**Background**

A hospital integrator needs a self-driving guide robot: an upright kiosk that meets surgical patients, checks their identity and leads them along the ward. Each small batch is fitted to one hospital, so sensors, controls and colours change from site to site. Total volume is 60 a year.

**Goals**

- Travel at 1 m/s and work an 8 h shift between charges. Recharge within 8 h.
- Climb 1:12 ramps and hold there without power. Cross 5 mm floor joints.
- Stop within 0.5 m from full speed on level floors, including freshly mopped ones (friction 0.3).
- Put the screen's centre 800 to 1,050 mm above the floor, for standing and seated patients.
- Sense contact near the floor, on any side, at no more than 50 N, and stop.
- Stay upright when pushed with 100 N at 1.2 m height, from any direction.

**Constraints**

- At most 600 mm wide, 650 mm long, 1,550 mm high and 80 kg.
- Carry the integrator's 22 inch portrait touch display: 314 x 512 x 45 mm, 4.3 kg, VESA 100 with M4 threads.
- Charge at the existing dock. Its three sprung contacts stand out from its face, 120, 136 and 152 mm above the floor. The outer two supply 29.2 V at 8 A; the middle one enables charging.
- Survive a foot pressing down with 400 N on the lowest edge.
- Meet ISO 13482. An emergency stop must be in reach on both sides.
- Indoor use, wiped down daily. No cable may show outside.
- A technician must reach battery, main switch and fuses from one side. Staff, but not patients, must be able to free a stopped robot and push it away.

---

**Grip on a mopped floor**

The wet stop sets the base. I budget 65 kg, but size the drive for 680 N, about 69 kg. Braking at 1.7 m/s² with 0.1 s of delay takes 1²/(2 x 1.7) + 0.1 = 0.39 m. It needs 69 x 1.7 = 117 N at the floor. At friction 0.3 the braked wheels must therefore carry about 400 N, well over half the weight.

I put two drive wheels at mid-length and a caster near each corner. A drive axle 150 mm from one end would need only two casters, but on this footprint the far corners would sweep a radius of 481 mm. With the axle in the middle they sweep 368.

Six wheels can't all touch an uneven floor if they are rigid, so the drive wheels are sprung. Each has two springs of 2 mm wire, pressing with 78 N each. With 45 N of its own weight, a wheel bears 2 x 78 + 45 = 201 N. Both pass on 120 N when wet, just enough.

The casters keep 280 N. Driving forward, the front pair touches 151 mm ahead of the axle, which gives 42 N m against pitching. With the centre of mass an estimated 0.324 m up, the stop asks for 117 x 0.324 = 38 N m, so stronger springs would cost the margin that keeps the rear casters down.

At the foot of a 1:12 ramp the axle hangs 151 x 199/350/12 = 7.2 mm over the kink, so I allow 10 mm of droop. Upward travel is only 5 mm. The outer tyre then soon props a robot that is pushed sideways. The price is that one pair of casters lifts about 5 mm at a ramp's crest.

**Drive beside the battery**

An 8 h shift at a mean of 120 W needs 960 Wh. A 25.6 V, 40 Ah pack holds 1,024 Wh, which is 8.1 h down to a 5% cut-off when new. Its tray is 198 mm wide and leaves 39 mm to the suspension on each side, too little for geared motors. I buy 170 mm in-wheel servo motors instead.

At 8 N m rated, the pair pulls 2 x 8/0.085 = 188 N. A 1:12 ramp takes 57 N, and accelerating at 0.5 m/s² adds 35. Rated speed is 200 rpm; 1 m/s needs 112. The spring-applied 5 N m brakes hold 118 N without power. The 6003 bearings carry about 200 N a wheel on level floor and at most the robot's 680, or 746 with the ballast it still needs, far below their static rating of some 3 kN.

The tyre's centre lies 49 mm outboard of the guides, so its load tips each carrier with 10 N m. Two 16 mm ground shafts and ball bushings 70 mm long take that. Even with all 746 N of the ballasted robot on one tyre, each shaft sees only 746 N x 49 mm/2/402 mm³ = 45 MPa. The carriers are milled from 6061, since bushing seats and axle clamp must be true to each other. A folded steel bridge closes the springs and ties the shafts' tops.

**A rim that feels, and can be trodden on**

No bumper of sensible stroke stops 69 kg from 1 m/s. Four 2D lidars, scanning 76 mm above the floor, do that with a field of 480 mm ahead. The bumper is the last guard.

Contact strips would sense touch, but they would also take a foot's load on their sensing element. I use a floating ring: an ABS skirt on an 8 mm aluminium carrier that slides 6 mm each way, on two rods fore and aft and a cross rod at each end. Normally closed switches open after 3 mm. Lengthwise that takes 4 x 3.3 N/mm x 3 mm = 40 N, sideways 4 x 2.7 x 3 = 32 N, plus friction. The skirt leads the covers by 7 mm at the sides and 13 at the ends, so it can run its stroke first.

Steel hangers 5 mm thick take the 400 N foot. Right over one, it may bear on that one alone: 400 N x 42 mm on a section modulus of 96 mm³ at the screw holes gives 175 MPa, against a yield of 235. At 4 mm it would be 274. Midway along a side, two share the foot. The carrier's rim between them is 11 mm wide and 8 thick, and sees at most 200 N x 110 mm/117 mm³ = 188 MPa, against 276.

**Frame and mast**

A 4 mm steel bottom plate carries everything. Four slotted aluminium posts hold a 5 mm aluminium deck above it. The kiosk stands on this deck by its own foot, so base and upper body are built apart and a site can have another top.

A load-bearing plastic shell would save the mast, but it would creep under the display. Two 30 x 60 mm slotted profiles carry display, computer and ribs instead, and pins through them set the heights of display and ribs. A 100 N push at 1.2 m puts 86 N m on the mast's foot. Over screws 120 mm apart that is 0.7 kN, or 360 N for each of two M6.

The display leans back 3 degrees, with its centre at 920 mm.

**A skin that changes with the site**

Sixty sets a year, with openings that change, don't justify injection moulds. Covers, shoulder and body shells are vacuum formed in ABS, routed and painted. A new sensor layout is then mostly a router program; only the hollows round the range sensors belong to the tool. Both side covers share one tool. Forming asks for draft and generous corners, so the body's sides lean 1.2 degrees.

Small shapes with pockets and slanted seats, such as camera bezel, port housings and corner posts, are printed in PA12. Brackets and trays are laser cut and folded. Blocks bonded inside the covers take pegs and inserts, so the only screws that hold the base covers go in from above, just outside the band under the shoulder.

**Wires, assembly and getting back in**

Power and Ethernet for the kiosk pass through one keyed connector on the deck. So does the stop buttons' circuit, and with the plug pulled the robot stays stopped. Motor leads leave through the hollow axles and have a slack loop for the suspension. All cables run inside the covers, or under the plate behind the aprons.

I build upward from the bottom plate: casters, suspension, bumper slide, battery, switchgear and electronics tray, then the deck. Base covers, skirt and mast follow, then display and shells. The front cover goes on last of the four and comes off alone by two screws, which opens the switchgear.

Behind the rear hatch lie battery, fuses and fans. The main switch's rocker sits in a window of its cover. A key switch on the right side opens the brakes for pushing.

**Against the brief**

- Speed: met, 1 m/s, held below the motors' rated speed.
- Shift: to be tested with a new pack, missed with a worn one. By calculation it is 8.1 h at the mean of 120 W, but 8 h allow only 1,024 x 0.95/8 = 121.6 W, and ballast and safety scanners may use that up; under way without a pause, at about 165 W, only 5.9 h. Worn to 80%, the usual end of its life, the pack lasts 0.8 x 8.1 = 6.5 h. One of at least 50 Ah must replace it, and its place has to be worked out with the longer base. Recharge: met in standby, 40 Ah/8 A = 5 h of the 8 allowed, or 6.3 with 50 Ah, somewhat longer with the final taper and what the robot itself draws.
- Ramp: met, 188 N of pull and 118 N of holding against 57 N, or 62 with the ballast. The longer base takes 187 x 235/422/12 = 8.7 of the 10 mm of droop at the foot, and lifts a pair of casters about 8 mm at the crest.
- 5 mm joints: to be tested. From rest a drive wheel needs friction of about 0.36 to climb one, so on a wet floor it needs a run-up, and the navigation program must back it off to take one.
- Stop: met by calculation, 0.39 m at friction 0.3 and 0.42 with the ballast, with almost no grip in reserve. Springs 10% weak would leave 111 N, which still stops 76 kg in 0.44 m of the 0.5 allowed.
- Screen: met, 920 mm, between 800 and 1,050.
- Contact: 40 N lengthwise and 32 N sideways by calculation. Friction and blows near a corner are to be tested. The switches then call a stop, but even from 0.1 m/s it takes some 13 mm, and the ring has only 3 left before its end stops. The force in that last stretch has to be measured, and the stroke lengthened or the crawl slowed if it is too high.
- Push: missed from behind. Before the tilt takes its share, 680 N x 0.15 m/1.2 m is only 85 N; I expect about 73. Sideways I estimate 100 to 107 N and on the screen 105, both to be tested. After reversing, the casters have swung round, and the screen's side is the weak one. Casters 48 mm further out should cure it, but lengthening both ends alike gives 672 mm, over the limit. Lengthening the front alone raises the corner sweep to 405 mm. At the budgeted 65 kg these forces drop by 6%, sideways to as little as 94 N. A longer front alone would also leave the screen's side weak after reversing, so I keep the base symmetrical. Both ends must grow by 36 mm, to 648 in all and a sweep of 396, with ballast low down to reach 76 kg: 746 N x 0.187 m/1.2 m is 116 N, about 105 after the tilt, which is to be tested too. The wet stop, eased to 120/76 = 1.58 m/s², then takes 1²/(2 x 1.58) + 0.1 = 0.42 m.
- Size: met, 514 mm over the skirt of 600, 576 long and 648 once lengthened, of 650, 1,369 high of 1,550. The longer skirt may thus come out at most 2 mm over. Mass: met, 65 to 70 kg, and 76 with the ballast, of 80; what scanners and batteries add must come off the ballast.
- Display: met, VESA 100. Dock: met in height, with strips at all three; they lie 6 mm behind the skirt's front, so the reach of the dock's contacts over it is to be tested.
- Foot: met by calculation on the sides from hanger to hanger, with 175 MPa in a hanger right under the foot, and 188 in the carrier midway between two. The sides beyond the hangers, and the front and rear ends, are to be tested.
- ISO 13482: missed in the protective stop, the rest to be tested. The lidars are area lidars, not certified safety scanners. Ahead and behind two overlap; close to each flank one looks alone, backed by the bumper. Certified safety scanners must replace them; they are bulkier, and the casters can't move inward for them without losing the push, so their place has to be worked out together with the longer base.
- Emergency stops: met, one on each side of the body, 922 mm above the floor and level with the screen. On the base covers, 295 mm up, a standing person would have to stoop for them, and their heads would stand out past the skirt. The side pads are only 110 mm wide, to leave them room.
- Cables: met, no lead outside. Wiping: not shown yet. The faces are mostly of paint, plastic and glass, but alcohol can craze the acrylic of visor and band windows. The hospital must name its disinfectants, and if they attack the acrylic, it needs a hard coat or another plastic.
- Service: met through the rear hatch. Pushing: met with the key, once no stop button is down, but missed on a flat battery: there is no mechanical release, so a pack that has cut off must go on a charger first. A small reserve battery, connected only by the key, must then feed the safety controller, the brakes and the driver's logic with the encoders, which guard the pushing speed, and be kept charged. Its size, place and charger, and the contact that connects it, have to be worked out.

Four changes aren't in the model below yet: the longer base with its ballast, the certified scanners, the larger main battery and the reserve battery. I won't release it for building until all four are.

design.py (build123d, millimetres) builds the pieces and their assembly, and ends with product, the parts list, where each made piece names the folder of its shop programs. Its other words: bodies: what moves as one, the first standing still; joins: how the copies of a body hold; joints: a tree, each at 0 in the pose drawn; stops: copies that meet at the end of a range; followers: pushed along until they touch; rolls: how it runs on the floor; springs: their two ends; cables: drawn only; order: each copy with the way it comes from, and how far; show: about six seconds of the product at work; along: threaded on before the wire is fixed; yearly: how many are made in a year; spec: the ratings, loads, sizes and flows of such a product; drives: what moves each axis. Part 1 of 4:

FILE: design.py
"""Hospital guide robot: a sprung differential drive under a fixed kiosk body. The screen faces -y."""

import math
from functools import cache

from build123d import *


# ---------------------------------------------------------------- sizes
# Screws and what takes them
CLEARANCE = {3: 3.4, 4: 4.5, 5: 5.5, 6: 6.6, 8: 9}
PITCH = {3: 0.5, 4: 0.7, 5: 0.8, 6: 1, 8: 1.25}
CLINCH = {3: (4.2, 6.3, 1.5), 4: (5.4, 7.9, 2), 5: (6.4, 8.7, 2), 6: (8.7, 11, 4)}  # shank, body, height
SINK = 2.25  # a countersink's diameter over its screw's
LEAD_IN = 0.5
INSERT_D, INSERT_L = 5, 6  # heat-set insert M4 and its hole; its knurl, which melts into the wall, is left off
PIN_D = 5  # ISO 8752 spring pins, in drilled holes

# Base covers
BASE_W, BASE_R, COVER_T = 500, 28, 3.7
BASE_D = 550
COVER_LOW, COVER_TOP, SEAM = 88, 343, 0.5
RECESS_W, RECESS_LOW, RECESS_DEEP = 156, 220, 20
PORT_X, PORT_Z, PORT_PITCH, PORT_SIZE, PORT_R = 138, 292, 39, 24, 9
PORT_LENS, PORT_LENS_UP = (19, 9), 5
PORT_HOUSING, PORT_TILT, LENS_L = (72, 34, 3), 35, 11  # the beams meet the floor 420 ahead
SLOT_Z, SLOT_W, SLOT_H = 200, 52, 18
DISH_MOUTH, DISH_FLOOR, DISH_DEEP = (42, -19, 36), (30, -12, 13), 7  # half width, lower and upper edge
DISH_BLEND, SIDE_SLOT_Y = 10, 190
REAR_SLOT_X = 172
SONAR_D, SONAR_Z, SONAR_PITCH, SONAR_ANGLE = 16, 264, 24, 30
SONAR_GRIP = 0.5  # the rubber sleeves over their holes
BUTTON_AT, SOCKET_AT = (228, 318), (212, 130)  # y, z on the sides
RELEASE_AT = (60, 295)  # on the right side
PANEL_BIG, PANEL_SMALL = 22, 16  # IEC 60947-5-1 panel devices, in holes 0.3 larger
CONTACT_Z, CONTACT_PITCH, CONTACT_SIZE, CONTACT_SCREW_X = 136, 16, (38, 7, 9), 12
INSULATOR, INSULATOR_BOSS, CONTACT_PROUD = (113, 54, 5), (56, 46, 3.5), 2
BACKPLATE, CONTACT_TAP, CONTACT_POST, POST_TAP = (80, 56, 3), (6.6, 7.5), (6.6, 5.7), (8, 10)
HATCH, HATCH_Z, HATCH_PLATE, HATCH_SCREWS = (202, 218), 214, (250, 236, 1.5), (113, 75)
BLOCK, BLOCK_R, BLOCK_SEAT, BLOCK_PLAY = (30, 20, 14), 3.2, 1, 0.3  # fixing block, bonded in a routed seat
END_BLOCK_X, SIDE_BLOCK_Y, BLOCK_LIFT = 150, 110, 2.5  # a cover hangs from the deck, with its lower blocks clear of the plate
PEG_L, PEG_PROUD, PEG_SLOT, DECK_SLOT, COVER_SWING = 20, 8, (9, 5.6), (7.5, 4.5), 6
FRONT_PEG_SLOT, FRONT_SWING, FRONT_HEEL = (9, 7), 5, COVER_LOW + 5  # the front cover swings about its lower edge, with the side covers in place

# Chassis
PLATE, PLATE_R, PLATE_Z = (488, 538, 4), 22, 100
FLOOR = PLATE_Z + PLATE[2]
DECK_T, DECK_GAP = 5, 0.8
DECK_Z = COVER_TOP - DECK_T
PROFILE, SLOT_MOUTH, SLOT_LIP, SLOT_WIDE, SLOT_DEEP, CORE_D, CORE_TAP = 30, 8.2, 2.2, 16.5, 9, 6.8, 22  # 30 series, slot 8
POST_AT = (175, 115)
PILLAR_D, PILLAR_L, SPACER_L, PILLAR_TAP = 12, 140, 102, 14
WELL_X, WELL_Y, NOTCH_X, NOTCH_Y = (184, 236), 91, 115, 28
LOOM_HOLE_D, LOOM_HOLES = 16, [(77, -150)]

# Aprons in the gap over the bumper
APRON_T, APRON_LOW, APRON_HALF, APRON_Y = 1.5, 53, 165, 244
APRON_SCREW_X, APRON_SCREW_Z = (62, 148), (61, 84)
SIDE_APRON_X, SIDE_APRON_HALF, SIDE_APRON_WING = 236, 200, 19
SIDE_APRON_TAB, SIDE_APRON_RELIEF = (132, 188, 20), 5  # from, to and reach of the tabs that hang it
SIDE_APRON_SCREWS, END_BRACKET_SCREWS = (226, (142, 178)), (135, 229)
END_BRACKET_T, END_BRACKET_FLANGE = 2, 22
CORNER_BLOCK, CORNER_BLOCK_AT = (15, 10, 40), (173, 243)
LIDAR_AT, LIDAR_D, LIDAR_LOW = (201, -245), 38, 54
LIDAR_BASE, LIDAR_SCREW = (50, 50, 20), 20  # 50 x 50 x 70 overall
REAR_LIDAR_AT, REAR_LIDAR_TURN = (209, 237), 40  # turned outward, so that their blind quarters lie inside the base
SCAN_Z, SCAN_SLIT = 76, (40, 180, 10)  # the lidars' plane, and from, to and height of its slits in the side aprons, too low for a finger

# Drive wheels and their suspension
WHEEL_D, WHEEL_W, TRACK = 170, 45, 420
AXLE_Z, AXLE_D, AXLE_FLATS, AXLE_END = WHEEL_D / 2, 17, 14, 65
DROOP, BUMP = 10, 5  # the short bump lets the outer tyre prop a robot that is pushed sideways: it bears 100 N at 1.2 m, however the casters stand
GUIDE_X, GUIDE_Y, SHAFT_D, SHAFT_L, SHAFT_TAP = 161, 44, 16, 132, 14
SHAFT_PILOT, PILOT_PLAY, TOMMY_HOLE = (12, 3.5), 0.02, (4, 105)
CARRIER_T, CARRIER_HALF, CARRIER_LEG, CARRIER_EDGE, CARRIER_Z = 36, 62, 26, 1, (2, 34, 107)  # foot, underside and top, over the axle
CAP_HALF, CAP_T, CAP_HOLE, CLAMP_SCREWS, CLAMP_TAP, AXLE_PLAY = 58, 20, 12, (10, 17), 16, 0.1
BUSH_D, BUSH_L, BUSH_PLAY, BUSH_SHOULDER = 28, 70, 0.04, 20  # LM16LUU, in a seat 28 H7
SPRING_WASHER, SHAFT_WASHER = (30, 17, 3), (18, 6.4, 1.6)  # ISO 7089 M16 and ISO 7093 M6
RING, BUMP_RING_T = (30, 18.5, 5), PLATE_Z - AXLE_Z - BUMP
BRIDGE_T, BRIDGE_W, BRIDGE_HALF, BRIDGE_FOOT, BRIDGE_SCREWS = 3, 46, 65, 96, (12, 84)
# With their own weight the drive wheels bear 400 N of the robot's 680: they brake at 1.7 m/s2 on a mopped floor, and the casters still stay down
SPRING_WIRE, SPRING_D, SPRING_COILS, SPRING_FREE = 2, 24, 11, 97  # 1.4 N/mm, 78 N as fitted, 64 N at full droop
SPRING_Z = AXLE_Z + CARRIER_Z[2] + SPRING_WASHER[2]
SPRING_L = FLOOR + SHAFT_L - SPRING_Z
CASTER_AT, CASTER_D, CASTER_W, CASTER_TRAIL = (160, 175), 75, 24, 24  # as far out as they can swivel 3 clear of the lidars
CASTER_PLATE, CASTER_HOLES = (76, 62, 3), (28, 22)

# Bumper: it floats fore and aft on two rods, and sideways on a cross rod at each end
SKIRT = (514, 576)
SKIRT_R, SKIRT_Z, SKIRT_T, SKIRT_EDGE = 44, (29, 51), 3, 5  # the dock's sprung contacts reach over it
SKIRT_OPENING, SKIRT_OPENING_R = (480, 502), 66
BUMPER_TRAVEL, BUMPER_STOP = 6, 7  # to the buffers, and until the carrier meets the slide blocks, 2 short of the switches' cases
BUMPER_T, BUMPER_SPINE, BUMPER_WEB, BUMPER_TONGUE = 8, 87, 16, (14, 36)
BUMPER_TOP = SKIRT_Z[1] - SKIRT_T
BUMPER_Z = BUMPER_TOP - BUMPER_T
ROD_D, ROD_X, ROD_Z, ROD_HALF, ROD_TAP, ROD_PLAY = 10, 42, 58, 192, 12, 0.2
SLIDE_BLOCK, SLIDE_BLOCK_Y, SLIDE_SCREW_X, SLIDE_TAP = (120, 24, PLATE_Z - BUMPER_Z), 150, (18, 52), 18
STRIKER_T, STRIKER_HALF, STRIKER_Z = 3, 55, (50, 96)
RETURN_WIRE, RETURN_D, RETURN_COILS, RETURN_FREE = 1.5, 14, 8, 40  # 3.3 N/mm
RETURN_L = ROD_HALF - SLIDE_BLOCK_Y - SLIDE_BLOCK[1] / 2
CROSS_BLOCK, CROSS_Z, CROSS_SCREW_Z = (16, 24, 43), 62, (75, 87)
CROSS_PLAY = 0.5  # it lets the ring slew when one end is struck
CROSS_Y, CROSS_HALF = ROD_HALF + STRIKER_T + CROSS_BLOCK[1] / 2, STRIKER_HALF + BUMPER_TRAVEL
SIDE_STRIKER_HALF, SIDE_STRIKER_SCREWS = 24, (77.5, 14)
SIDE_WIRE, SIDE_D, SIDE_COILS, SIDE_FREE = 1.8, 15, 17, 63  # 2.7 N/mm
SIDE_L = CROSS_HALF - CROSS_BLOCK[0] / 2
HANGER_T, HANGER_X, HANGER_Y, HANGER_HALF, HANGER_SCREWS = 5, (187, 217, 240), 110, 17, (197, 9)  # x of its top, web and foot
GLIDE, GLIDE_STEM, GLIDE_X = (12, 1.5), 5, 233
SWITCH, SWITCH_X, SWITCH_OFF, SWITCH_HOLES = (27.8, 15.9, 10.3), 24, 17, (11.1, 5.15)  # V3 microswitch, so far off its striker
LEVER_PIVOT, LEVER_GAP = (-8, 7.7), 1  # the switch opens 2 mm further on

# Battery and electronics
BATTERY, BATTERY_TRAY, BATTERY_T = (190, 270, 125), (194, 346, 45), 2
BATTERY_Y = 87  # it balances the display, and lies just behind the hatch
BATTERY_Z = FLOOR + BATTERY_T
HANDLE, HANDLE_BAR, HANDLE_Z = (96, 40, 14), 9, 90
CLAMP_T, CLAMP_HALF, CLAMP_REACH, CLAMP_FOOT, CLAMP_LIP, CLAMP_SLOT = 3, 34, 28, 32, 32, 10
BATTERY_PAD, BATTERY_GAP, BATTERY_SCREWS = (60, 20, 6), 4, (24, 158)  # foam, squeezed by a third
PLUG_X, PLUG_Z, PLUG = -74, 160, (37, 16, 36)
PLUG_Y, PLUG_NOSE = BATTERY[1] / 2 + PLUG[1] / 2 + 1, (30, 10, 14)
TRAY_HALF, TRAY_Y, TRAY_T, TRAY_RIM, TRAY_PILLARS = 155, (-222, 246), 2, 20, (108, 212)
WALL_Y, WALL_H = 270, 78  # the tray's back wall, just inside the service cover
TRAY_Z = FLOOR + PILLAR_L
TRAY_TOP = TRAY_Z + TRAY_T
TRAY_LOOMS = [(-110, -30), (110, -30), (PLUG_X, BATTERY_Y + PLUG_Y), (-135, -200), (135, -190), (60, -190)]
TRAY_LOOM_D = 26
FAN, FAN_T, FAN_HOLES, FAN_HOLE_D, FAN_X, FAN_Z = 60, 20, 25, 4.3, 65, 285
WALL_HALF, WALL_UNIT_SCREW = FAN_X + FAN_HOLES + 8, 26
BREAKER, BREAKER_NOSE, BREAKER_X = (19, 64, 42), (15, 32, 5), -23
FUSE_BOX, FUSE_NOSE, FUSE_BOX_X = (44, 64, 36), (24, 42, TRAY_T), 11  # the fused terminal block
FUSE, FUSE_PITCH, FUSES = (19, 5, 4), 6.5, 6  # heads of ISO 8820-3 blade fuses
GEAR_PANEL_T, GEAR_PANEL_H, GEAR_PANEL_RECESS, GEAR_PANEL_SLOT, GEAR_PANEL_SCREW_Z = 2, 120, 32, (10, CLEARANCE[6]), (140, 208)
GEAR_PANEL_Y = -POST_AT[1] - PROFILE / 2  # its ears lie on the front posts
RAIL_Z, RAIL_L, RAIL, RAIL_SCREW_X = 174, 300, (35, 27, 7.5, 1), 100  # EN 60715 rail 35 x 7.5
RAIL_UNITS = {"Converter 19 V": 40, "Converter 12 V": 40, "Load relay": 18, "Safety relay": 68, "Precharge relay": 18,
              "Contactor": 45, "Second contactor": 45, "Charge relay": 14}
RAIL_X = {name: sum(list(RAIL_UNITS.values())[:k]) + w / 2 - sum(RAIL_UNITS.values()) / 2 for k, (name, w) in enumerate(RAIL_UNITS.items())}
MODULE, SAFETY_MODULE = (45, 45, 62), (50.5, 100, 120)  # half height, and how far shoulders and nose stand off the rail
COMPUTER, COMPUTER_AT, COMPUTER_SCREWS = (126, 110, 50), (-72, -125), (70, 40)
DRIVER, DRIVER_AT, DRIVER_SCREWS = (150, 76, 34), (0, 0), (65, 45)
BOARD, BOARD_R, BOARD_AT, STANDOFF_D, STANDOFF_L = (120, 80, 1.6), 3, (82, -125), 4.2, 10
BOARD_HOLES = [(x, y) for y in (35, -35) for x in (-55, 0, 55)]
BOARD_PLUGS = [(x, y) for y in (32, -32) for x in (-38, -16, 16, 38)] + [(-53, 0), (53, 0)]  # J1 to J10
SCANNER, SCANNER_Y, SCANNER_Z, SCANNER_HOLES = (65, 32, 60), -198, 310, (24, 18)  # 3D lidar: width, base, height; close behind its window
CRADLE_HALF, CRADLE_FOOT, CRADLE_SCREWS = 37, 62, (53, 20)

# Depth cameras
CAMERA, CAMERA_Z, SIDE_CAMERA_Z, CAMERA_SCREW = (82, 20, 22), 291, 294, 22.5
BEZEL_RIM, BEZEL_WALL, RECESS_SILL = 2, 2.5, 15
BEZEL_SCREWS = (35, -241)

# Band and shoulder
CORNER_POST_D, CORNER_POST_H, CORNER_POST_AT, FLUTES = 56, 37, (213, 238), 12
BAND_T, BAND_H, BAND_TAB = 4, 46, (6, 32)
BAND_FOOT, BAND_FOOT_X, BAND_PLAY = (70, 4), 95, 0.4
SIDE_BAND, SIDE_BAND_HALF = ((186, 0), (211, 0), (223, 43)), 208
SIDE_BAND_SCREWS = (196, 160)
SHOULDER_LOW, SHOULDER_TOP, SHELL_T = 384, 486, 3
SHOULDER_PILLARS, THROAT = (45, 95), (256, 130, 30)  # a driver reaches all mast screws through the throat
FULLNESS, BODY_DRAFT = 0.56, 1.2
# height, half width, front, rear, corner radius, half width and depth of the scoop
SHOULDER_ROWS = [
    (378, 229, 246, 246, 42, 70, 0),
    (388, 228, 245, 245, 42, 70, 0),
    (394, 225, 242, 241, 42, 70, 0),
    (408, 215, 233, 227, 40, 70, 0),
    (424, 205, 223, 213, 37, 76, 0),
    (436, 199, 216, 204, 34, 82, 3),
    (443, 197, 211, 199, 33, 86, 16),
    (447, 196, 209, 197, 32, 88, 34),
    (453, 194, 205, 194, 31, 94, 46),
    (468, 189, 196, 185, 29, 106, 44),
    (478, 186, 190, 180, 28, 112, 40),
    (484, 181, 184, 174, 21, 115, 40),
    (486, 172, 175, 165, 10, 120, 40),
]

# Body: height, half width, depth of the flat side, (depth, half flat) in front, and the same behind
BODY_ROWS = [
    (470, 151, 8, (132, 12), (128, 12)),
    (500, 151, 8, (132, 12), (128, 12)),
    (518, 152, 10, (133, 18), (128, 14)),
    (538, 157, 24, (137, 54), (130, 32)),
    (558, 167, 44, (140, 104), (133, 54)),
    (588, 180, 64, (140, 146), (136, 78)),
    (622, 186, 75, (140, 163), (137, 94)),
    (680, 186, 75, (140, 166), (137, 100)),
    (920, 186, 75, (140, 166), (137, 100)),
    (1160, 186, 75, (140, 166), (137, 100)),
    (1218, 186, 75, (140, 156), (137, 98)),
    (1238, 184, 74, (140, 148), (135, 95)),
    (1250, 182, 73, (139, 144), (132, 93)),
    (1258, 180, 72, (137, 141), (130, 91)),
    (1278, 174, 69, (132, 135), (124, 87)),
    (1298, 166, 66, (127, 129), (116, 83)),
    (1318, 154, 62, (122, 120), (105, 77)),
    (1334, 141, 57, (118, 106), (94, 70)),
    (1342, 132, 53, (116, 96), (86, 66)),
    (1351, 119, 46, (106, 86), (75, 60)),
    (1361, 98, 32, (80, 68), (55, 50)),
    (1368, 70, 14, (38, 46), (28, 38)),
    (1369, 52, 4, (10, 36), (10, 30)),
]
_, BODY_HALF, _, (BODY_FRONT, _), (BODY_BACK, _) = BODY_ROWS[8]
NECK_SEAM, COLLAR_FLOOR, SPIGOT_H, SPIGOT_GAP = 497, 4, 14, 0.5
SLIT_W, SLIT_TOP = 6, 523
MICROPHONE = (12, 8, 30)
WINDOW_W, WINDOW_Z, WINDOW_R = 328, (553, 1234), (90, 65)
PANEL_Y, PANEL_T, BROW_LOW, CHIN_TOP = -134, 2, 1182, 652
SPEAKER_AT, SPEAKER_D, SPEAKER_EAR, GRILLE_HOLE, GRILLE_PITCH, GRILLE_RINGS = (78, 603), 88, 50, 3.5, 6.5, 6
SCREEN_AT, SCREEN_TILT, GLASS = (0, -158, 920), 3, (282, 490)
FRAME, FRAME_T, FRAME_DEEP, FRAME_CHIN, FRAME_CHIN_ANGLE, TAPE_T = (324, 522), 1.5, (16, 36), 40, 48, 1
DISPLAY, VESA = (314, 45, 512), 50  # VESA 100, M4
VISOR, VISOR_AT, VISOR_TILT, LENS_D, LENS_UP = (252, 82, 2), (0, -127.7, 1296), 14, 7, 32
VISOR_OPENING, VISOR_OPENING_Z = (216, 62), 1301
EAR, EAR_AT, EAR_T, BOND = (98, 58), (-55, 1291), 2, 0.15
STOP_AT = (55, 922)  # y, z on the rear shell's sides, just behind the pads
PAD, PAD_AT, PAD_T, PAD_SLOPE, PAD_RECESS = (600, 110, 9), (-20, 922), 2, 35, (400, 50, 2)
PAD_GAP, PAD_SEAT, PAD_STUD_X, PAD_HOLE = 0.3, 0.5, 262, 8
GROMMET_WALL, GROMMET_RIM = 1.5, 1.2
PAD_BLOCK = (20, 16, PAD[2] - PAD_T + PAD_SEAT - GROMMET_RIM)

# Mast
FOOT, FOOT_SCREWS, GUSSET_SCREWS, DOWEL_AT, DOWEL_D, DOWEL_PLAY = (270, 150, 8), (80, 60), (118, 22), (118, 58), 6, 0.2
CABLE_HOLE, CONNECTOR_SCREW, FOOT_WINDOW = 50, 24, 64
MAST_X, MAST_L, REST_PIN_L = 80, 900, 70
MAST_Z = COVER_TOP + FOOT[2]
GUSSET_T, GUSSET_H, GUSSET_HALF, GUSSET_FOOT, GUSSET_BOLT_Z = 3, 105, (40, 28), 38, 85
RIB_T, RIB_H, RIB_Z, RIB_STEP, RIB_FLANGE, RIB_SCREW_Y, RIB_NOTCH = 2, 76, (666, 1178), 26, 60, 47, (170, 4)
FRONT_SPACER_X, REAR_SPACER_X = 135, 50
CHIN_BAR, CHIN_BAR_Z = (190, 14, 32), 572
MOUNT_T, MOUNT_HALF, MOUNT_SPAN, MOUNT_FOOT = 2, 95, 70, 28
HEAD_T, HEAD_PLATE, HEAD_FRONT, HEAD_TAB, HEAD_CAMERA_Z, HEAD_CAMERA_SCREW = 3, (200, 40), -88, (44, 1344), 1327, 12
HEAD_LENS = (10, 5, 6)  # foot, tip and length of the camera's cone, which ends just behind the visor's hole
KIOSK_PC, KIOSK_PC_Z, KIOSK_PC_SCREW = (126, 45, 116), 920, 40
AMPLIFIER, ROUTER, UNIT_SCREW_X = (50, 18, 36), (84, 26, 74), 30

# ---------------------------------------------------------------- helpers
X, Y, Z = Vector(1, 0, 0), Vector(0, 1, 0), Vector(0, 0, 1)
CUT, STANDING = Mode.SUBTRACT, (Align.CENTER, Align.CENTER, Align.MIN)
HALF_TURN = Rot(0, 0, 180)


def at(point, way=Z, across=None):
    """A place at a point, with its z along way."""
    return Location(Plane(point, x_dir=across, z_dir=way))


def pair(x, *rest):
    return [(x, *rest), (-x, *rest)]


def four(x, y, *rest):
    return [(x, y, *rest), (-x, y, *rest), (x, -y, *rest), (-x, -y, *rest)]


def about(centres, offsets):
    return [(c[0] + o[0], c[1] + o[1]) for c in centres for o in offsets]


def level(points, z):
    return [(p[0], p[1], z) for p in points]


def span(size):
    return -size / 2, size / 2


def block(xs, ys, zs, mode=Mode.ADD):
    """A box between limits."""
    with Locations(tuple(sum(limits) / 2 for limits in (xs, ys, zs))):
        Box(*(abs(b - a) for a, b in (xs, ys, zs)), mode=mode)


def rounds(d, starts, way, length, mode=Mode.ADD):
    with Locations(*[at(p, way) for p in starts]):
        Cylinder(d / 2, length, align=STANDING, mode=mode)


def bores(d, starts, way, depth):
    rounds(d, starts, way, depth, CUT)


def tapped(d, starts, way, thread, drilled=None):
    """Blind tapped holes; the tap drill goes on to its point."""
    bores(d, starts, way, thread)
    core, drilled = d - PITCH[d], drilled or thread + 4 * PITCH[d]
    bores(core, starts, way, drilled)


def countersinks(d, starts, way):
    with Locations(*[at(p, way) for p in starts]):
        Cone(SINK * d / 2, d / 2, (SINK - 1) * d / 2, align=STANDING, mode=CUT)


def lead_ins(d, starts, way):
    with Locations(*[at(p, way) for p in starts]):
        Cone(d / 2 + LEAD_IN, d / 2, LEAD_IN, align=STANDING, mode=CUT)


def oblong(width, height, r, centres=((0, 0),)):
    """A sketch of rounded oblongs; with r of half the smaller side, of slots."""
    with BuildSketch() as sketch:
        with Locations(*centres):
            if 2 * r < min(width, height):
                RectangleRounded(width, height, r)
            else:
                SlotOverall(max(width, height), min(width, height), rotation=90 * (height > width))
    return sketch.sketch


def slots(size, centres, along_y=False):
    return oblong(*(size[::-1] if along_y else size), size[0], centres)


def outline(points, r=0.0):
    with BuildSketch() as sketch:
        Polygon(*points, align=None)
        if r:
            fillet(sketch.vertices(), r)
    return sketch.sketch


def turned(points):
    """Revolves an outline of (radius, z) about z."""
    revolve(Plane.XZ * outline(points), Axis.Z)


def bent(points, t):
    """The section of a bent strip: one face runs through the points, the metal lies to its left, the inside radius is t."""
    line = [Vector(*p) for p in points]
    ways = [(b - a).normalized() for a, b in zip(line, line[1:])]
    lefts = [Z.cross(way) for way in ways]
    other = [line[0] + lefts[0] * t, *(p + (m + n) * (t / (1 + m.dot(n))) for p, m, n in zip(line[1:], lefts, lefts[1:])), line[-1] + lefts[-1] * t]
    with BuildSketch() as sketch:
        Polygon(*line, *reversed(other), align=None)
        for p, q, a, b in zip(line[1:], other[1:], ways, ways[1:]):
            inner, outer = (q, p) if a.cross(b).Z > 0 else (p, q)
            fillet(sketch.vertices().sort_by_distance(inner)[0], t)
            fillet(sketch.vertices().sort_by_distance(outer)[0], 2 * t)
    return sketch.sketch


def upright(y):
    """The plane at y, seen from the front; extrusions go to the front."""
    return Plane.XZ.offset(-y)


# ---------------------------------------------------------------- lofted skins
def eased(rows, count):
    """A function of 0..1 that runs through the rows at an even pace and never overshoots them, and its stations."""
    steps = [math.hypot(b[0] - a[0], max(abs(v - u) for u, v in zip(a[1:3], b[1:3])), (b[-1] - a[-1]) / 2) ** 0.7 for a, b in zip(rows, rows[1:])]
    rates = [[(v - u) / h for u, v in zip(a, b)] for a, b, h in zip(rows, rows[1:], steps)]
    slopes = [rates[0], *([2 * p * q / (p + q) if p * q > 0 else 0 for p, q in zip(a, b)] for a, b in zip(rates, rates[1:])), rates[-1]]

    def row(share):
        s, k = share * sum(steps), 0
        while k < len(steps) - 1 and s > steps[k]:
            s, k = s - steps[k], k + 1
        t, h = s / steps[k], steps[k]
        return [(1 + 2 * t) * (1 - t) ** 2 * a + t * (1 - t) ** 2 * h * p + t * t * (3 - 2 * t) * b + t * t * (t - 1) * h * q
                for a, b, p, q in zip(rows[k], rows[k + 1], slopes[k], slopes[k + 1])]
    return row, [k / (count - 1) for k in range(count)]


def on_curve(poles, u):
    """A point of the Bezier curve with these poles."""
    while len(poles) > 1:
        poles = [p + (q - p) * u for p, q in zip(poles, poles[1:])]
    return poles[0]


def lofted(rows, section, count, wall=0.0):
    """A solid lofted upward through the sections of its rows, flat on top; with wall, the room that lies so far inside it."""
    row, stations = eased(rows, count)
    wires, tiny = [], 1e-4
    for s in stations:
        edges = []
        for poles, below, above in zip(section(*row(s)), section(*row(s - tiny)), section(*row(s + tiny))):
            def point(u):
                along = on_curve(poles, u + tiny) - on_curve(poles, u - tiny)
                out = along.cross(on_curve(above, u) - on_curve(below, u)).normalized()
                out = Vector(0, 0, 1) if s == 1 else Vector(out.X, out.Y, 0).normalized() if s == 0 else out
                return on_curve(poles, u) - out * wall
            if len(poles) == 2:
                edges.append([point(0), point(1)])
            else:
                edges.append([point(k / 8) for k in range(9)])
        closed = (edges[0][0] - edges[-1][-1]).length < 0.1
        for before, after in zip(edges, edges[1:] + edges[:closed]):
            after[0] = before[-1]
        curves = [Edge.make_line(*e) if len(e) == 2 else Edge.make_spline(e, parameters=list(range(9))) for e in edges]
        wires.append(Wire(curves if closed else curves + [Edge.make_line(edges[-1][-1], edges[0][0])]))
    return Solid.make_loft(wires)


def both_sides(runs):
    """An outline from its right half, which begins at the front."""
    left = [[Vector(-p.X, p.Y, p.Z) for p in reversed(run)] for run in reversed(runs)]
    return left + [[left[-1][-1], runs[0][0]]] + runs


def body_outline(z, half, depth, flat, side, past):
    """Half of the body's section: a flat front, full corners, and sides that lean by the draft and run on past the seam."""
    lean = math.tan(math.radians(BODY_DRAFT))
    start, end = Vector(flat, -depth, z), Vector(half - side * lean, -side, z)
    rise = FULLNESS * (depth - side)
    corner = [start, start + Vector(FULLNESS * (end.X - flat), 0, 0), end - Vector(rise * lean, rise, 0), end]
    return both_sides([corner, [end, Vector(half + past * lean, past, z)]])


def shoulder_outline(z, half, front, rear, r, scoop_half, scoop_depth):
    """The shoulder's section: a rounded oblong with a scoop in its front."""
    p, k = (lambda x, y: Vector(x, y, z)), (1 - FULLNESS) * r
    x, flank = half - r, (half - r - scoop_half) * 0.4
    runs = both_sides([
        [p(scoop_half, scoop_depth - front), p(scoop_half + flank, scoop_depth - front), p(x - flank, -front), p(x, -front)],
        [p(x, -front), p(half - k, -front), p(half, k - front), p(half, r - front)],
        [p(half, r - front), p(half, rear - r)],
        [p(half, rear - r), p(half, rear - k), p(half - k, rear), p(x, rear)]])
    return runs + [[runs[-1][-1], runs[0][0]]]


@cache
def body_form(rear=False, wall=0.0):
    """The front half of the body, or the rear half turned to the front."""
    rows = [(z, half, *(back if rear else front), side) for z, half, side, front, back in BODY_ROWS]
    return lofted(rows, lambda *row: body_outline(*row, past=6 + wall), 56, wall)


@cache
def shoulder_form(wall=0.0):
    return lofted(SHOULDER_ROWS, shoulder_outline, 36, wall)


# ---------------------------------------------------------------- hole patterns that two pieces share
CASTERS = four(*CASTER_AT)
CASTER_SCREWS = about(CASTERS, four(*CASTER_HOLES))
GUIDES = four(GUIDE_X, GUIDE_Y)
BRIDGE_FEET = about(pair(GUIDE_X, 0), four(*BRIDGE_SCREWS))
END_BLOCK_Y, SIDE_BLOCK_X = (size / 2 - COVER_T + BLOCK_SEAT - BLOCK[1] / 2 for size in (BASE_D, BASE_W))
END_BLOCKS, SIDE_BLOCKS = four(END_BLOCK_X, END_BLOCK_Y), four(SIDE_BLOCK_X, SIDE_BLOCK_Y)
BLOCK_Z = (FLOOR + BLOCK_LIFT + BLOCK[2] / 2, DECK_Z - BLOCK[2] / 2)
SLIDE_SCREWS = [point for x in SLIDE_SCREW_X for point in four(x, SLIDE_BLOCK_Y)]
CARRIER_SCREWS = about(four(SIDE_STRIKER_SCREWS[0], CROSS_Y), [(0, y) for y in span(2 * SIDE_STRIKER_SCREWS[1])])
HANGER_HOLES = about(four(HANGER_SCREWS[0], HANGER_Y), [(0, y) for y in span(2 * HANGER_SCREWS[1])])
BATTERY_HOLES = about([(0, BATTERY_Y)], four(*BATTERY_SCREWS))
SIDE_APRON_HOLES = [point for y in SIDE_APRON_SCREWS[1] for point in four(SIDE_APRON_SCREWS[0], y)]
APRON_HOLES = [(side * x, z) for side in (1, -1) for x in APRON_SCREW_X for z in APRON_SCREW_Z]
LIDAR_HOLES = [(LIDAR_SCREW, LIDAR_SCREW), (-LIDAR_SCREW, LIDAR_SCREW)]
LIDARS = [Pos(point) for point in pair(*LIDAR_AT)]
LIDARS += [Pos(s * REAR_LIDAR_AT[0], REAR_LIDAR_AT[1]) * HALF_TURN * Rot(0, 0, -s * REAR_LIDAR_TURN) for s in (-1, 1)]
LIDAR_SCREWS = [tuple((place * Pos(hole)).position) for place in LIDARS for hole in LIDAR_HOLES]
SWITCH_EYES = [SWITCH_HOLES, (-SWITCH_HOLES[0], -SWITCH_HOLES[1])]
# Two switches face each end's striker, and one each side striker
SWITCHES = [Pos(x, ROD_HALF - SWITCH_OFF, PLATE_Z) for x in (SWITCH_X, -SWITCH_X)]
SWITCHES += [Pos(s * (CROSS_HALF + STRIKER_T + SWITCH_OFF), CROSS_Y, PLATE_Z) * Rot(0, 0, s * 90) for s in (1, -1)]
SWITCHES += [HALF_TURN * place for place in SWITCHES]
SWITCH_SCREWS = [tuple((place * Pos(eye)).position) for place in SWITCHES for eye in SWITCH_EYES]
MAST_BOLTS = four(*FOOT_SCREWS) + four(*GUSSET_SCREWS)
MAST_CORES = four(MAST_X, PROFILE / 2)
DOWELS = [DOWEL_AT, (-DOWEL_AT[0], -DOWEL_AT[1])]
SIDE_BAND_HOLES = four(*SIDE_BAND_SCREWS) + pair(SIDE_BAND_SCREWS[0], 0)
CRADLE_HOLES = about([(0, SCANNER_Y)], four(*CRADLE_SCREWS))
TRAY_NUTS = about([COMPUTER_AT], four(*COMPUTER_SCREWS)) + about([DRIVER_AT], four(*DRIVER_SCREWS))
GEAR_PANEL_SCREWS = [point for z in GEAR_PANEL_SCREW_Z for point in pair(POST_AT[0], z)]
STANDOFFS = about([BOARD_AT], BOARD_HOLES)
FAN_SCREWS = about(pair(FAN_X, FAN_Z), four(FAN_HOLES, FAN_HOLES))
WALL_UNIT_HOLES = [(0, y, 0) for y in span(2 * WALL_UNIT_SCREW)]
HATCH_HOLES = about([(0, HATCH_Z)], four(*HATCH_SCREWS))
CONTACTS = [(0, k * CONTACT_PITCH) for k in (1, 0, -1)]
CONTACT_SCREWS = about(CONTACTS, pair(CONTACT_SCREW_X, 0))
SPEAKER_STUDS = about(pair(*SPEAKER_AT), pair(SPEAKER_EAR, 0))
SPACER_Z = (RIB_Z[0] - RIB_STEP, RIB_Z[1] + RIB_STEP)
CHIN_STUDS = pair(FRONT_SPACER_X, SPACER_Z[0]) + [(0, CHIN_BAR_Z)]
BROW_STUDS = pair(FRONT_SPACER_X, SPACER_Z[1]) + pair(REAR_SPACER_X, SPACER_Z[1])
SHELL_SCREW_Z = (RIB_Z[0] + RIB_STEP, RIB_Z[1] - RIB_STEP)
LEAN = math.tan(math.radians(BODY_DRAFT))
SCREEN = Pos(SCREEN_AT) * Rot(-SCREEN_TILT, 0, 0)
DISPLAY_BACK = FRAME_T + TAPE_T + DISPLAY[1]
MOUNT_EDGES = [(SCREEN * Pos(0, DISPLAY_BACK, z)).position for z in span(2 * MOUNT_SPAN)]
MOUNT_SCREW_Z = (MOUNT_EDGES[0].Z - MOUNT_FOOT / 2, MOUNT_EDGES[1].Z + MOUNT_FOOT / 2)
# Pins through the mast, on which the lower edges of chin bar, ribs and display mount rest
REST_PIN_Z = [z - PIN_D / 2 for z in (CHIN_BAR_Z - CHIN_BAR[2] / 2, RIB_Z[0] - RIB_H / 2, MOUNT_EDGES[0].Z - MOUNT_FOOT, RIB_Z[1] - RIB_H / 2)]
PADS = [at((s * (BODY_HALF + PAD_AT[0] * LEAN), *PAD_AT), (s, -LEAN, 0), Z) for s in (1, -1)]
PAD_STUDS = [pad * Pos(x, 0, 0) for pad in PADS for x in span(2 * PAD_STUD_X)]
STOPS = [at((s * (BODY_HALF - STOP_AT[0] * LEAN), *STOP_AT), (s, LEAN, 0), Z) for s in (1, -1)]
PORT_SEAT = Pos(0, PORT_LENS_UP, 1) * Rot(-PORT_TILT, 0, 0) * Pos(0, 0, LENS_L)


# ---------------------------------------------------------------- chassis
def make_bottom_plate():
    """Carries wheels, casters, battery and posts"""
    t = PLATE[2]
    with BuildPart() as plate:
        extrude(oblong(*PLATE[:2], PLATE_R), t)
        well = [(NOTCH_X, -NOTCH_Y), (WELL_X[0], -NOTCH_Y), (WELL_X[0], -WELL_Y), (WELL_X[1], -WELL_Y)]
        well = outline(well + [(x, -y) for x, y in reversed(well)], 4)
        for turn in (Rot(), HALF_TURN):
            extrude(turn * well, t, mode=CUT)
        for d, points in [
                (LIDAR_D + 2, [tuple(place.position) for place in LIDARS]), (LOOM_HOLE_D, LOOM_HOLES), (CLINCH[6][0], CASTER_SCREWS),
                (CLEARANCE[8], four(*POST_AT)), (SHAFT_PILOT[0], GUIDES), (CLEARANCE[3], LIDAR_SCREWS),
                (CLEARANCE[5], four(*TRAY_PILLARS)), (CLEARANCE[4], SLIDE_SCREWS), (5, HANGER_HOLES),
                (4, BRIDGE_FEET + BATTERY_HOLES + SIDE_APRON_HOLES + four(*END_BRACKET_SCREWS) + four(*CORNER_BLOCK_AT)), (3, SWITCH_SCREWS)]:
            bores(d, level(points, 0), Z, t)
        lead_ins(SHAFT_PILOT[0], level(GUIDES, t), -Z)
        countersinks(4, level(SLIDE_SCREWS, t), -Z)
        for size, points in ((PEG_SLOT, END_BLOCKS[:2]), (FRONT_PEG_SLOT, END_BLOCKS[2:])):
            extrude(slots(size, points), t, mode=CUT)
        extrude(slots(PEG_SLOT, SIDE_BLOCKS, along_y=True), t, mode=CUT)
    return plate.part


def profile_section(cells):
    """Slotted aluminium profile, 30 wide and so many times 30 deep."""
    half = PROFILE / 2
    slot = [(SLOT_MOUTH / 2, -1), (SLOT_MOUTH / 2, SLOT_LIP), (SLOT_WIDE / 2, SLOT_LIP), (SLOT_WIDE / 2, 5), (SLOT_MOUTH / 2, SLOT_DEEP)]
    slot = outline(slot + [(-x, y) for x, y in reversed(slot)])
    cores = [(0, (k - (cells - 1) / 2) * PROFILE) for k in range(cells)]
    with BuildSketch() as section:
        RectangleRounded(PROFILE, cells * PROFILE, 2)
        for place in [Pos(0, -cells * half), Pos(0, cells * half) * HALF_TURN, *(Pos(s * half, y) * Rot(0, 0, s * 90) for _, y in cores for s in (1, -1))]:
            add(place * slot, mode=CUT)
        with Locations(*cores):
            Circle(CORE_D / 2, mode=CUT)
        if cells > 1:
            add(outline([(12.5, -4), (12.5, 4), (7.5, 4), (3, 8.5), (-3, 8.5), (-7.5, 4), (-12.5, 4), (-12.5, -4), (-7.5, -4), (-3, -8.5), (3, -8.5), (7.5, -4)]), mode=CUT)
    return section.sketch, cores


def profile_length(cells, length):
    section, cores = profile_section(cells)
    with BuildPart() as bar:
        extrude(section, length)
        bores(8, level(cores, 0), Z, CORE_TAP)
        bores(8, level(cores, length), -Z, CORE_TAP)
    return bar.part


def make_frame_post():
    """Between bottom plate and deck"""
    return profile_length(1, DECK_Z - FLOOR)


def make_deck():
    inset = COVER_T + DECK_GAP
    with BuildPart() as deck:
        extrude(oblong(BASE_W - 2 * inset, BASE_D - 2 * inset, BASE_R - inset), DECK_T)
        block(span(RECESS_W), (-BASE_D / 2, RECESS_DEEP + BEZEL_WALL + SEAM - BASE_D / 2), (0, DECK_T), CUT)
        extrude(oblong(SCANNER[0] + 4, SCANNER[0] + 4, 4, [(0, SCANNER_Y)]), DECK_T, mode=CUT)
        extrude(oblong(BAND_FOOT[0] + 2 * BAND_T, BAND_T + BAND_PLAY, BAND_T, four(BAND_FOOT_X, CORNER_POST_AT[1])), DECK_T, mode=CUT)
        for d, points in [
                (CABLE_HOLE, [(0, 0)]), (CLEARANCE[8], four(*POST_AT)), (CLINCH[6][0], MAST_BOLTS),
                (DOWEL_D, DOWELS), (CLEARANCE[5], four(*SHOULDER_PILLARS)), (4, SIDE_BAND_HOLES + CRADLE_HOLES),
                (CLEARANCE[4], four(*CORNER_POST_AT) + pair(*BEZEL_SCREWS)), (3, four(CONNECTOR_SCREW, CONNECTOR_SCREW))]:
            bores(d, level(points, 0), Z, DECK_T)
        countersinks(4, pair(*BEZEL_SCREWS, DECK_T), -Z)
        extrude(slots(DECK_SLOT, END_BLOCKS), DECK_T, mode=CUT)
        extrude(slots(DECK_SLOT, SIDE_BLOCKS, along_y=True), DECK_T, mode=CUT)
    return deck.part


def tapped_bar(d, length, thread, depth, edge=0.5):
    """A round bar along z with a tapped hole in each end."""
    with BuildPart() as bar:
        Cylinder(d / 2, length, align=STANDING)
        chamfer(bar.edges().filter_by(GeomType.CIRCLE), edge)
        tapped(thread, [(0, 0, 0)], Z, depth)
        tapped(thread, [(0, 0, length)], -Z, depth)
    return bar.part


def make_pillar():
    """Carries the electronics tray and the shoulder"""
    return tapped_bar(PILLAR_D, PILLAR_L, 5, PILLAR_TAP)


def make_end_bracket():
    t = END_BRACKET_T
    with BuildPart() as bracket:
        extrude(Plane.YZ * bent([(0, APRON_LOW + 1 - PLATE_Z), (0, 0), (-END_BRACKET_FLANGE, 0)], t), APRON_HALF, both=True)
        bores(CLEARANCE[4], pair(END_BRACKET_SCREWS[0], END_BRACKET_SCREWS[1] - APRON_Y, 0), -Z, t)
        bores(CLINCH[3][0], [(x, 0, z - PLATE_Z) for x, z in APRON_HOLES], -Y, t)
        extrude(upright(0) * oblong(96, 24, 5, [(0, sum(APRON_SCREW_Z) / 2 - PLATE_Z)]), t, mode=CUT)
    return bracket.part


def make_end_apron():
    high = PLATE_Z - 2 - APRON_LOW
    with BuildPart() as apron:
        extrude(oblong(2 * APRON_HALF, high, 2, [(0, high / 2)]), APRON_T)
        bores(CLEARANCE[3], [(x, z - APRON_LOW, 0) for x, z in APRON_HOLES], Z, APRON_T)
    return apron.part


def make_side_apron():
    """Guards a drive wheel. A rear lidar looks along the flank through its slits, and over the wings that close its ends."""
    t, half, wing, low = APRON_T, SIDE_APRON_HALF, SIDE_APRON_WING, APRON_LOW - PLATE_Z
    (near, far, reach), (start, end, high) = SIDE_APRON_TAB, SCAN_SLIT
    with BuildPart() as apron:
        extrude(Pos(0, 0, low) * bent([(t - wing, -half - wing), (t, -half), (t, half), (t - wing, half + wing)], t), SCAN_Z - high / 2 - APRON_LOW, dir=Z)
        block((0, t), span(2 * far), (low, -SIDE_APRON_RELIEF))
        for y in (far, -near):
            extrude(upright(y) * bent([(t, low), (t, 0), (t - reach, 0)], t), far - near, dir=-Y)
        extrude(Plane.YZ * oblong(end - start, high, 2, pair((start + end) / 2, SCAN_Z - PLATE_Z)), t, mode=CUT)
        bores(CLEARANCE[4], [(x - SIDE_APRON_X, y, 0) for x, y in SIDE_APRON_HOLES if x > 0], -Z, t)
    return apron.part


def make_corner_block():
    with BuildPart() as piece:
        Box(*CORNER_BLOCK, align=STANDING)
        Hole(CLEARANCE[4] / 2)
    return piece.part


# ---------------------------------------------------------------- suspension
def axle_seat(side):
    """Cuts the half of the axle's seat that lies above (1) or below (-1) it."""
    block(span(CARRIER_T), span(AXLE_D + AXLE_PLAY), (0, side * AXLE_FLATS / 2), CUT)


def make_wheel_carrier():
    """Runs on two ball bushings and holds the hub motor by its flats; the origin is on the axle"""
    foot, under, top = CARRIER_Z
    side = [(CARRIER_LEG, foot), (CARRIER_LEG, under), (CARRIER_HALF, under), (CARRIER_HALF, top)]
    with BuildPart() as carrier:
        with BuildSketch(Plane.YZ):
            Polygon(*side, *[(-y, z) for y, z in reversed(side)], align=None)
        extrude(amount=CARRIER_T / 2, both=True)
        chamfer(carrier.edges().filter_by(Axis.Z), CARRIER_EDGE)
        axle_seat(1)
        seats = [(0, y, top) for y in span(2 * GUIDE_Y)]
        bores(BUSH_D, seats, -Z, BUSH_L)
        bores(BUSH_SHOULDER, seats, -Z, top - under)
        lead_ins(BUSH_D, seats, -Z)
        tapped(6, four(*CLAMP_SCREWS, foot), Z, CLAMP_TAP)
    return carrier.part


def make_clamp_cap():
    """Squeezes the axle; its ears meet the bump rings under the plate"""
    with BuildPart() as cap:
        extrude(oblong(CARRIER_T, 2 * CAP_HALF, 6), -CAP_T)
        axle_seat(-1)
        bores(CLEARANCE[6], four(*CLAMP_SCREWS, 0), -Z, CAP_T)
        bores(CAP_HOLE, [(0, y, 0) for y in span(2 * GUIDE_Y)], -Z, CAP_T)
    return cap.part


def make_guide_shaft():
    """16 g6 shafting. Its pilot stands in a reamed hole of the plate, and a bar in the cross hole holds it against its screws"""
    r, pilot, low, (hole, high) = SHAFT_D / 2, (SHAFT_PILOT[0] - PILOT_PLAY) / 2, -SHAFT_PILOT[1], TOMMY_HOLE
    with BuildPart() as shaft:
        turned([(0, low), (pilot - LEAD_IN, low), (pilot, low + LEAD_IN), (pilot, 0), (r, 0), (r, SHAFT_L - LEAD_IN), (r - LEAD_IN, SHAFT_L), (0, SHAFT_L)])
        tapped(6, [(0, 0, low)], Z, SHAFT_TAP)
        tapped(6, [(0, 0, SHAFT_L)], -Z, SHAFT_TAP)
        bores(hole, [(-r, 0, high)], X, SHAFT_D)
    return shaft.part


def tube(outer, inner, length):
    with BuildPart() as piece:
        Cylinder(outer / 2, length, align=STANDING)
        Hole(inner / 2)
    return piece.part


def make_wheel_spring():
    return tube(SPRING_D, SPRING_D - 2 * SPRING_WIRE, SPRING_L)


def make_stop_ring():
    return tube(*RING)


def make_bump_ring():
    return tube(*RING[:2], BUMP_RING_T)


def make_bridge():
    """Takes the springs, and holds the shafts' upper ends where the carrier has put them"""
    side = [(BRIDGE_HALF, SHAFT_L), (BRIDGE_HALF, 0), (BRIDGE_FOOT, 0)]
    with BuildPart() as bridge:
        extrude(Plane.YZ * bent([(-y, z) for y, z in reversed(side)] + side, BRIDGE_T), BRIDGE_W / 2, both=True)
        bores(CLEARANCE[6], [(0, y, SHAFT_L) for y in span(2 * GUIDE_Y)], Z, BRIDGE_T)
        bores(CLEARANCE[4], four(*BRIDGE_SCREWS, 0), Z, BRIDGE_T)
    return bridge.part


# ---------------------------------------------------------------- bumper
def skirt_form(wall=0.0, below=5.0):
    """The skirt as a solid, or with wall the room inside it; the origin is under its rim."""
    high, draft = SKIRT_Z[1] - SKIRT_Z[0], 3
    grow = below * math.tan(math.radians(draft)) - wall
    with BuildPart() as form:
        extrude(Pos(0, 0, -below) * oblong(SKIRT[0] + 2 * grow, SKIRT[1] + 2 * grow, SKIRT_R + grow), below + high - wall, taper=draft)
        fillet(form.edges().group_by(Axis.Z)[-1], SKIRT_EDGE - wall)
    return form.part


def skirt_opening():
    return oblong(*SKIRT_OPENING, SKIRT_OPENING_R)


def make_skirt():
    with BuildPart() as skirt:
        add(skirt_form())
        add(skirt_form(SKIRT_T), mode=CUT)
        split(bisect_by=Plane.XY)
        extrude(skirt_opening(), SKIRT_Z[1], mode=CUT)
    return skirt.part

def make_bumper_carrier():
    """A ring with a spine, round the casters and wheels, and a tongue over each hanger. The slide blocks stand in two of its windows and are its hard stops"""
    inset, (wide, thick, _) = 2 * SKIRT_T, SLIDE_BLOCK
    wide, thick = wide + 2 * BUMPER_STOP, thick + 2 * BUMPER_STOP
    near, far = SLIDE_BLOCK_Y - thick / 2 - BUMPER_WEB, SLIDE_BLOCK_Y + thick / 2 + BUMPER_WEB
    end, rail, (reach, tongue) = SKIRT_OPENING[1] / 2 - BUMPER_WEB / 2, SKIRT_OPENING[0] / 2, BUMPER_TONGUE
    with BuildPart() as carrier:
        with BuildSketch() as plan:
            add(oblong(SKIRT[0] - 2 * inset, SKIRT[1] - 2 * inset, SKIRT_R - inset))
            add(skirt_opening(), mode=CUT)
            Rectangle(2 * BUMPER_SPINE, SKIRT_OPENING[1])
            fillet([v for v in plan.vertices() if abs(abs(v.X) - BUMPER_SPINE) < 0.01], 10)
            add(oblong(reach + 8, tongue, 5, four(rail - reach / 2 + 4, HANGER_Y)))
            fillet([v for v in plan.vertices() if abs(abs(v.X) - rail) < 0.01 and abs(abs(v.Y) - HANGER_Y) < tongue], 4)
            add(oblong(wide, 2 * near, 12), mode=CUT)
            add(oblong(wide, thick, 4, [(0, y) for y in span(2 * SLIDE_BLOCK_Y)]), mode=CUT)
            add(oblong(2 * STRIKER_HALF, end - far, 12, [(0, y) for y in span(end + far)]), mode=CUT)
        extrude(amount=BUMPER_T)
        bores(CLEARANCE[5], level(CARRIER_SCREWS, 0), Z, BUMPER_T)
    return carrier.part


def make_striker():
    """Joins the rods' ends, works two switches, and ends the sideways travel with its edges"""
    low, top = STRIKER_Z
    with BuildPart() as striker:
        extrude(upright(STRIKER_T) * oblong(2 * STRIKER_HALF, top - low, 2, [(0, (low + top) / 2)]), STRIKER_T)
        bores(CLEARANCE[4], pair(ROD_X, 0, ROD_Z), Y, STRIKER_T)
        bores(4, [(0, 0, z) for z in CROSS_SCREW_Z], Y, STRIKER_T)
    return striker.part


def make_cross_block():
    """The eye for a cross rod; y = 0 bears on the striker"""
    (wide, deep, high), eye = CROSS_BLOCK, ROD_D + CROSS_PLAY
    with BuildPart() as guide:
        block(span(wide), (0, deep), (STRIKER_Z[0], STRIKER_Z[0] + high))
        bores(eye, [(-wide / 2, deep / 2, CROSS_Z)], X, wide)
        for side in (1, -1):
            lead_ins(eye, [(side * wide / 2, deep / 2, CROSS_Z)], -X * side)
        bores(CLEARANCE[4], [(0, 0, z) for z in CROSS_SCREW_Z], Y, deep)
    return guide.part


def make_cross_rod():
    return tapped_bar(ROD_D, 2 * CROSS_HALF, 4, ROD_TAP)


def make_side_striker():
    """Hangs the carrier on a cross rod and works a side switch"""
    t, (x, y) = STRIKER_T, SIDE_STRIKER_SCREWS
    with BuildPart() as striker:
        extrude(Plane.XZ * bent([(0, STRIKER_Z[1] - BUMPER_TOP), (0, 0), (BUMPER_SPINE - CROSS_HALF, 0)], t), SIDE_STRIKER_HALF, both=True)
        bores(CLEARANCE[4], [(0, 0, CROSS_Z - BUMPER_TOP)], X, t)
        bores(CLINCH[5][0], [(x - CROSS_HALF, side, 0) for side in span(2 * y)], Z, t)
    return striker.part


def make_side_spring():
    return tube(SIDE_D, SIDE_D - 2 * SIDE_WIRE, SIDE_L)


def make_hanger():
    """Its foot lies under a tongue of the carrier, and bears whoever treads on the skirt"""
    t, (top, web, foot), low = HANGER_T, HANGER_X, BUMPER_Z - GLIDE[1]
    with BuildPart() as hanger:
        extrude(Plane.XZ * bent([(foot, low), (web, low), (web, PLATE_Z), (top, PLATE_Z)], t), HANGER_HALF, both=True)
        bores(CLEARANCE[5], [(HANGER_SCREWS[0], y, PLATE_Z) for y in span(2 * HANGER_SCREWS[1])], -Z, t)
        bores(GLIDE_STEM, [(GLIDE_X, 0, low)], -Z, t)
    return hanger.part


def make_bumper_rod():
    return tapped_bar(ROD_D, 2 * ROD_HALF, 4, ROD_TAP)


def make_slide_block():
    """Guides the bumper's rods; the origin is in its top"""
    wide, thick, high = SLIDE_BLOCK
    with BuildPart() as guide:
        block(span(wide), span(thick), (-high, 0))
        bores(ROD_D + ROD_PLAY, pair(ROD_X, thick / 2, ROD_Z - PLATE_Z), -Y, thick)
        for side in (1, -1):
            lead_ins(ROD_D + ROD_PLAY, pair(ROD_X, side * thick / 2, ROD_Z - PLATE_Z), -Y * side)
        bores(4, [(0, thick / 2, ROD_Z - PLATE_Z)], -Y, thick)
        tapped(4, [point for x in SLIDE_SCREW_X for point in pair(x, 0, 0)], -Z, SLIDE_TAP)
    return guide.part


def make_return_spring():
    return tube(RETURN_D, RETURN_D - 2 * RETURN_WIRE, RETURN_L)


# ---------------------------------------------------------------- battery and electronics
def make_battery_tray():
    half, t = BATTERY_TRAY[0] / 2 + BATTERY_T, BATTERY_T
    with BuildPart() as tray:
        extrude(Plane.XZ * bent([(-half, BATTERY_TRAY[2]), (-half, 0), (half, 0), (half, BATTERY_TRAY[2])], t), BATTERY_TRAY[1] / 2, both=True)
        bores(CLEARANCE[4], four(*BATTERY_SCREWS, 0), Z, t)
    return tray.part


def battery_bracket(side):
    """A bracket with this side, on a foot whose slots take up the pack's length."""
    y = BATTERY_SCREWS[1] - BATTERY[1] / 2 - BATTERY_GAP
    with BuildPart() as bracket:
        extrude(Plane.YZ * bent(side + [(0, 0), (CLAMP_FOOT, 0)], CLAMP_T), CLAMP_HALF, both=True)
        extrude(slots((CLAMP_SLOT, CLEARANCE[4]), pair(BATTERY_SCREWS[0], y), along_y=True), CLAMP_T, mode=CUT)
    return bracket.part


def make_battery_clamp():
    """Hooks over the battery's front end"""
    high = BATTERY[2] + BATTERY_GAP
    return battery_bracket([(-CLAMP_REACH, high), (0, high)])


def make_battery_stop():
    """Behind the battery; with it off, the pack slides out over a flush floor"""
    return battery_bracket([(0, CLAMP_LIP)])


def make_battery_pad():
    with BuildPart() as pad:
        extrude(oblong(*BATTERY_PAD[:2], 2), BATTERY_PAD[2])
    return pad.part


def make_electronics_tray():
    """Its back wall carries the fans, the main switch and the fuses, all behind the service cover"""
    t, (front, rear), z = TRAY_T, TRAY_Y, FAN_Z - TRAY_Z
    with BuildPart() as tray:
        extrude(upright(rear) * bent([(-TRAY_HALF, TRAY_RIM), (-TRAY_HALF, 0), (TRAY_HALF, 0), (TRAY_HALF, TRAY_RIM)], t), rear - front)
        extrude(Plane.YZ * bent([(rear - 10, 0), (WALL_Y, 0), (WALL_Y, WALL_H)], t), WALL_HALF, both=True)
        for d, points in [(CLEARANCE[5], four(*TRAY_PILLARS)), (CLINCH[4][0], TRAY_NUTS), (STANDOFF_D, STANDOFFS), (TRAY_LOOM_D, TRAY_LOOMS)]:
            bores(d, level(points, 0), Z, t)
        bores(FAN - 4, pair(FAN_X, WALL_Y, z), -Y, t)
        bores(CLEARANCE[5], [(x, WALL_Y, high - TRAY_Z) for x, high in FAN_SCREWS], -Y, t)
        for x, (wide, high, _) in ((BREAKER_X, BREAKER_NOSE), (FUSE_BOX_X, FUSE_NOSE)):
            extrude(upright(WALL_Y) * oblong(wide + 1, high + 1, 1, [(x, z)]), t, mode=CUT)
            bores(CLEARANCE[3], [(x, WALL_Y, z + up) for up in span(2 * WALL_UNIT_SCREW)], -Y, t)
    return tray.part


def make_switchgear_panel():
    """Stands on the bottom plate between the front posts, and holds the rail so that every terminal faces the front cover. y = 0 bears on the posts"""
    t, inner = GEAR_PANEL_T, POST_AT[0] - PROFILE / 2 - 1
    side = [(POST_AT[0] + PROFILE / 2, 0), (inner, 0), (inner, GEAR_PANEL_RECESS)]
    with BuildPart() as panel:
        extrude(bent(side + [(-x, y) for x, y in reversed(side)], t), GEAR_PANEL_H, dir=Z)
        extrude(upright(0) * slots(GEAR_PANEL_SLOT, [(x, z - FLOOR) for x, z in GEAR_PANEL_SCREWS]), t, mode=CUT)
        bores(CLINCH[4][0], pair(RAIL_SCREW_X, GEAR_PANEL_RECESS, RAIL_Z - FLOOR), -Y, t)
    return panel.part


def make_interface_board():
    """Microcontroller, inertial sensor, switched outputs, and CAN, RS485 and USB with a TVS array at each plug"""
    with BuildPart() as board:
        extrude(oblong(*BOARD[:2], BOARD_R), BOARD[2])
        bores(3.2, level(BOARD_HOLES, 0), Z, BOARD[2])
    return board.part


def make_lidar_cradle():
    """Hangs the 3D lidar through the deck"""
    t, drop = END_BRACKET_T, DECK_Z - SCANNER_Z
    side = [(CRADLE_FOOT, drop), (CRADLE_HALF, drop), (CRADLE_HALF, 0)]
    with BuildPart() as cradle:
        extrude(Plane.XZ * bent(side + [(-x, z) for x, z in reversed(side)], t), SCANNER[0] / 2, both=True)
        bores(CLEARANCE[4], four(*CRADLE_SCREWS, drop), -Z, t)
        bores(CLEARANCE[3], four(*SCANNER_HOLES, 0), -Z, t)
    return cradle.part


# ---------------------------------------------------------------- base covers: the outer face lies in y = 0, the inside toward +y
def dish(x, wall):
    """The hollow round a range sensor, grown by wall."""
    def rim(edges, y):
        half, low, high = (e + math.copysign(wall * math.tan(math.atan2(DISH_DEEP, abs(m - f)) / 2), e) for e, m, f in zip(edges, DISH_MOUTH, DISH_FLOOR))
        return upright(y + wall) * oblong(2 * half, high - low, 11 + 0.3 * wall, [(x, SLOT_Z + (low + high) / 2)])
    with BuildPart() as hollow:
        loft([rim(DISH_MOUTH, 0), rim(DISH_FLOOR, DISH_DEEP)], ruled=True)
    return hollow.part


def dished(xs, wall):
    """Sinks the dishes into a cover's face and blends their mouths."""
    for x in xs:
        add(dish(x, wall), mode=CUT)
    face = faces().filter_by(Plane.XZ).sort_by(Axis.Y)[0]
    fillet([edge for mouth in face.inner_wires() for edge in mouth.edges()], DISH_BLEND - wall)


def cover_form(dishes, wall=0.0):
    """A cover as a solid, or with wall the room inside it."""
    with BuildPart() as form:
        extrude(Pos(0, 3 * BASE_R, COVER_LOW - 20) * oblong(BASE_W - 2 * wall, 6 * BASE_R - 2 * wall, BASE_R - wall), COVER_TOP - COVER_LOW + 40)
        dished(dishes, wall)
    return form.part


def side_form(wall=0.0):
    with BuildPart() as form:
        block(span(BASE_D), (wall, BASE_R), (COVER_LOW - 20, COVER_TOP + 20))
        dished(span(2 * SIDE_SLOT_Y), wall)
    return form.part
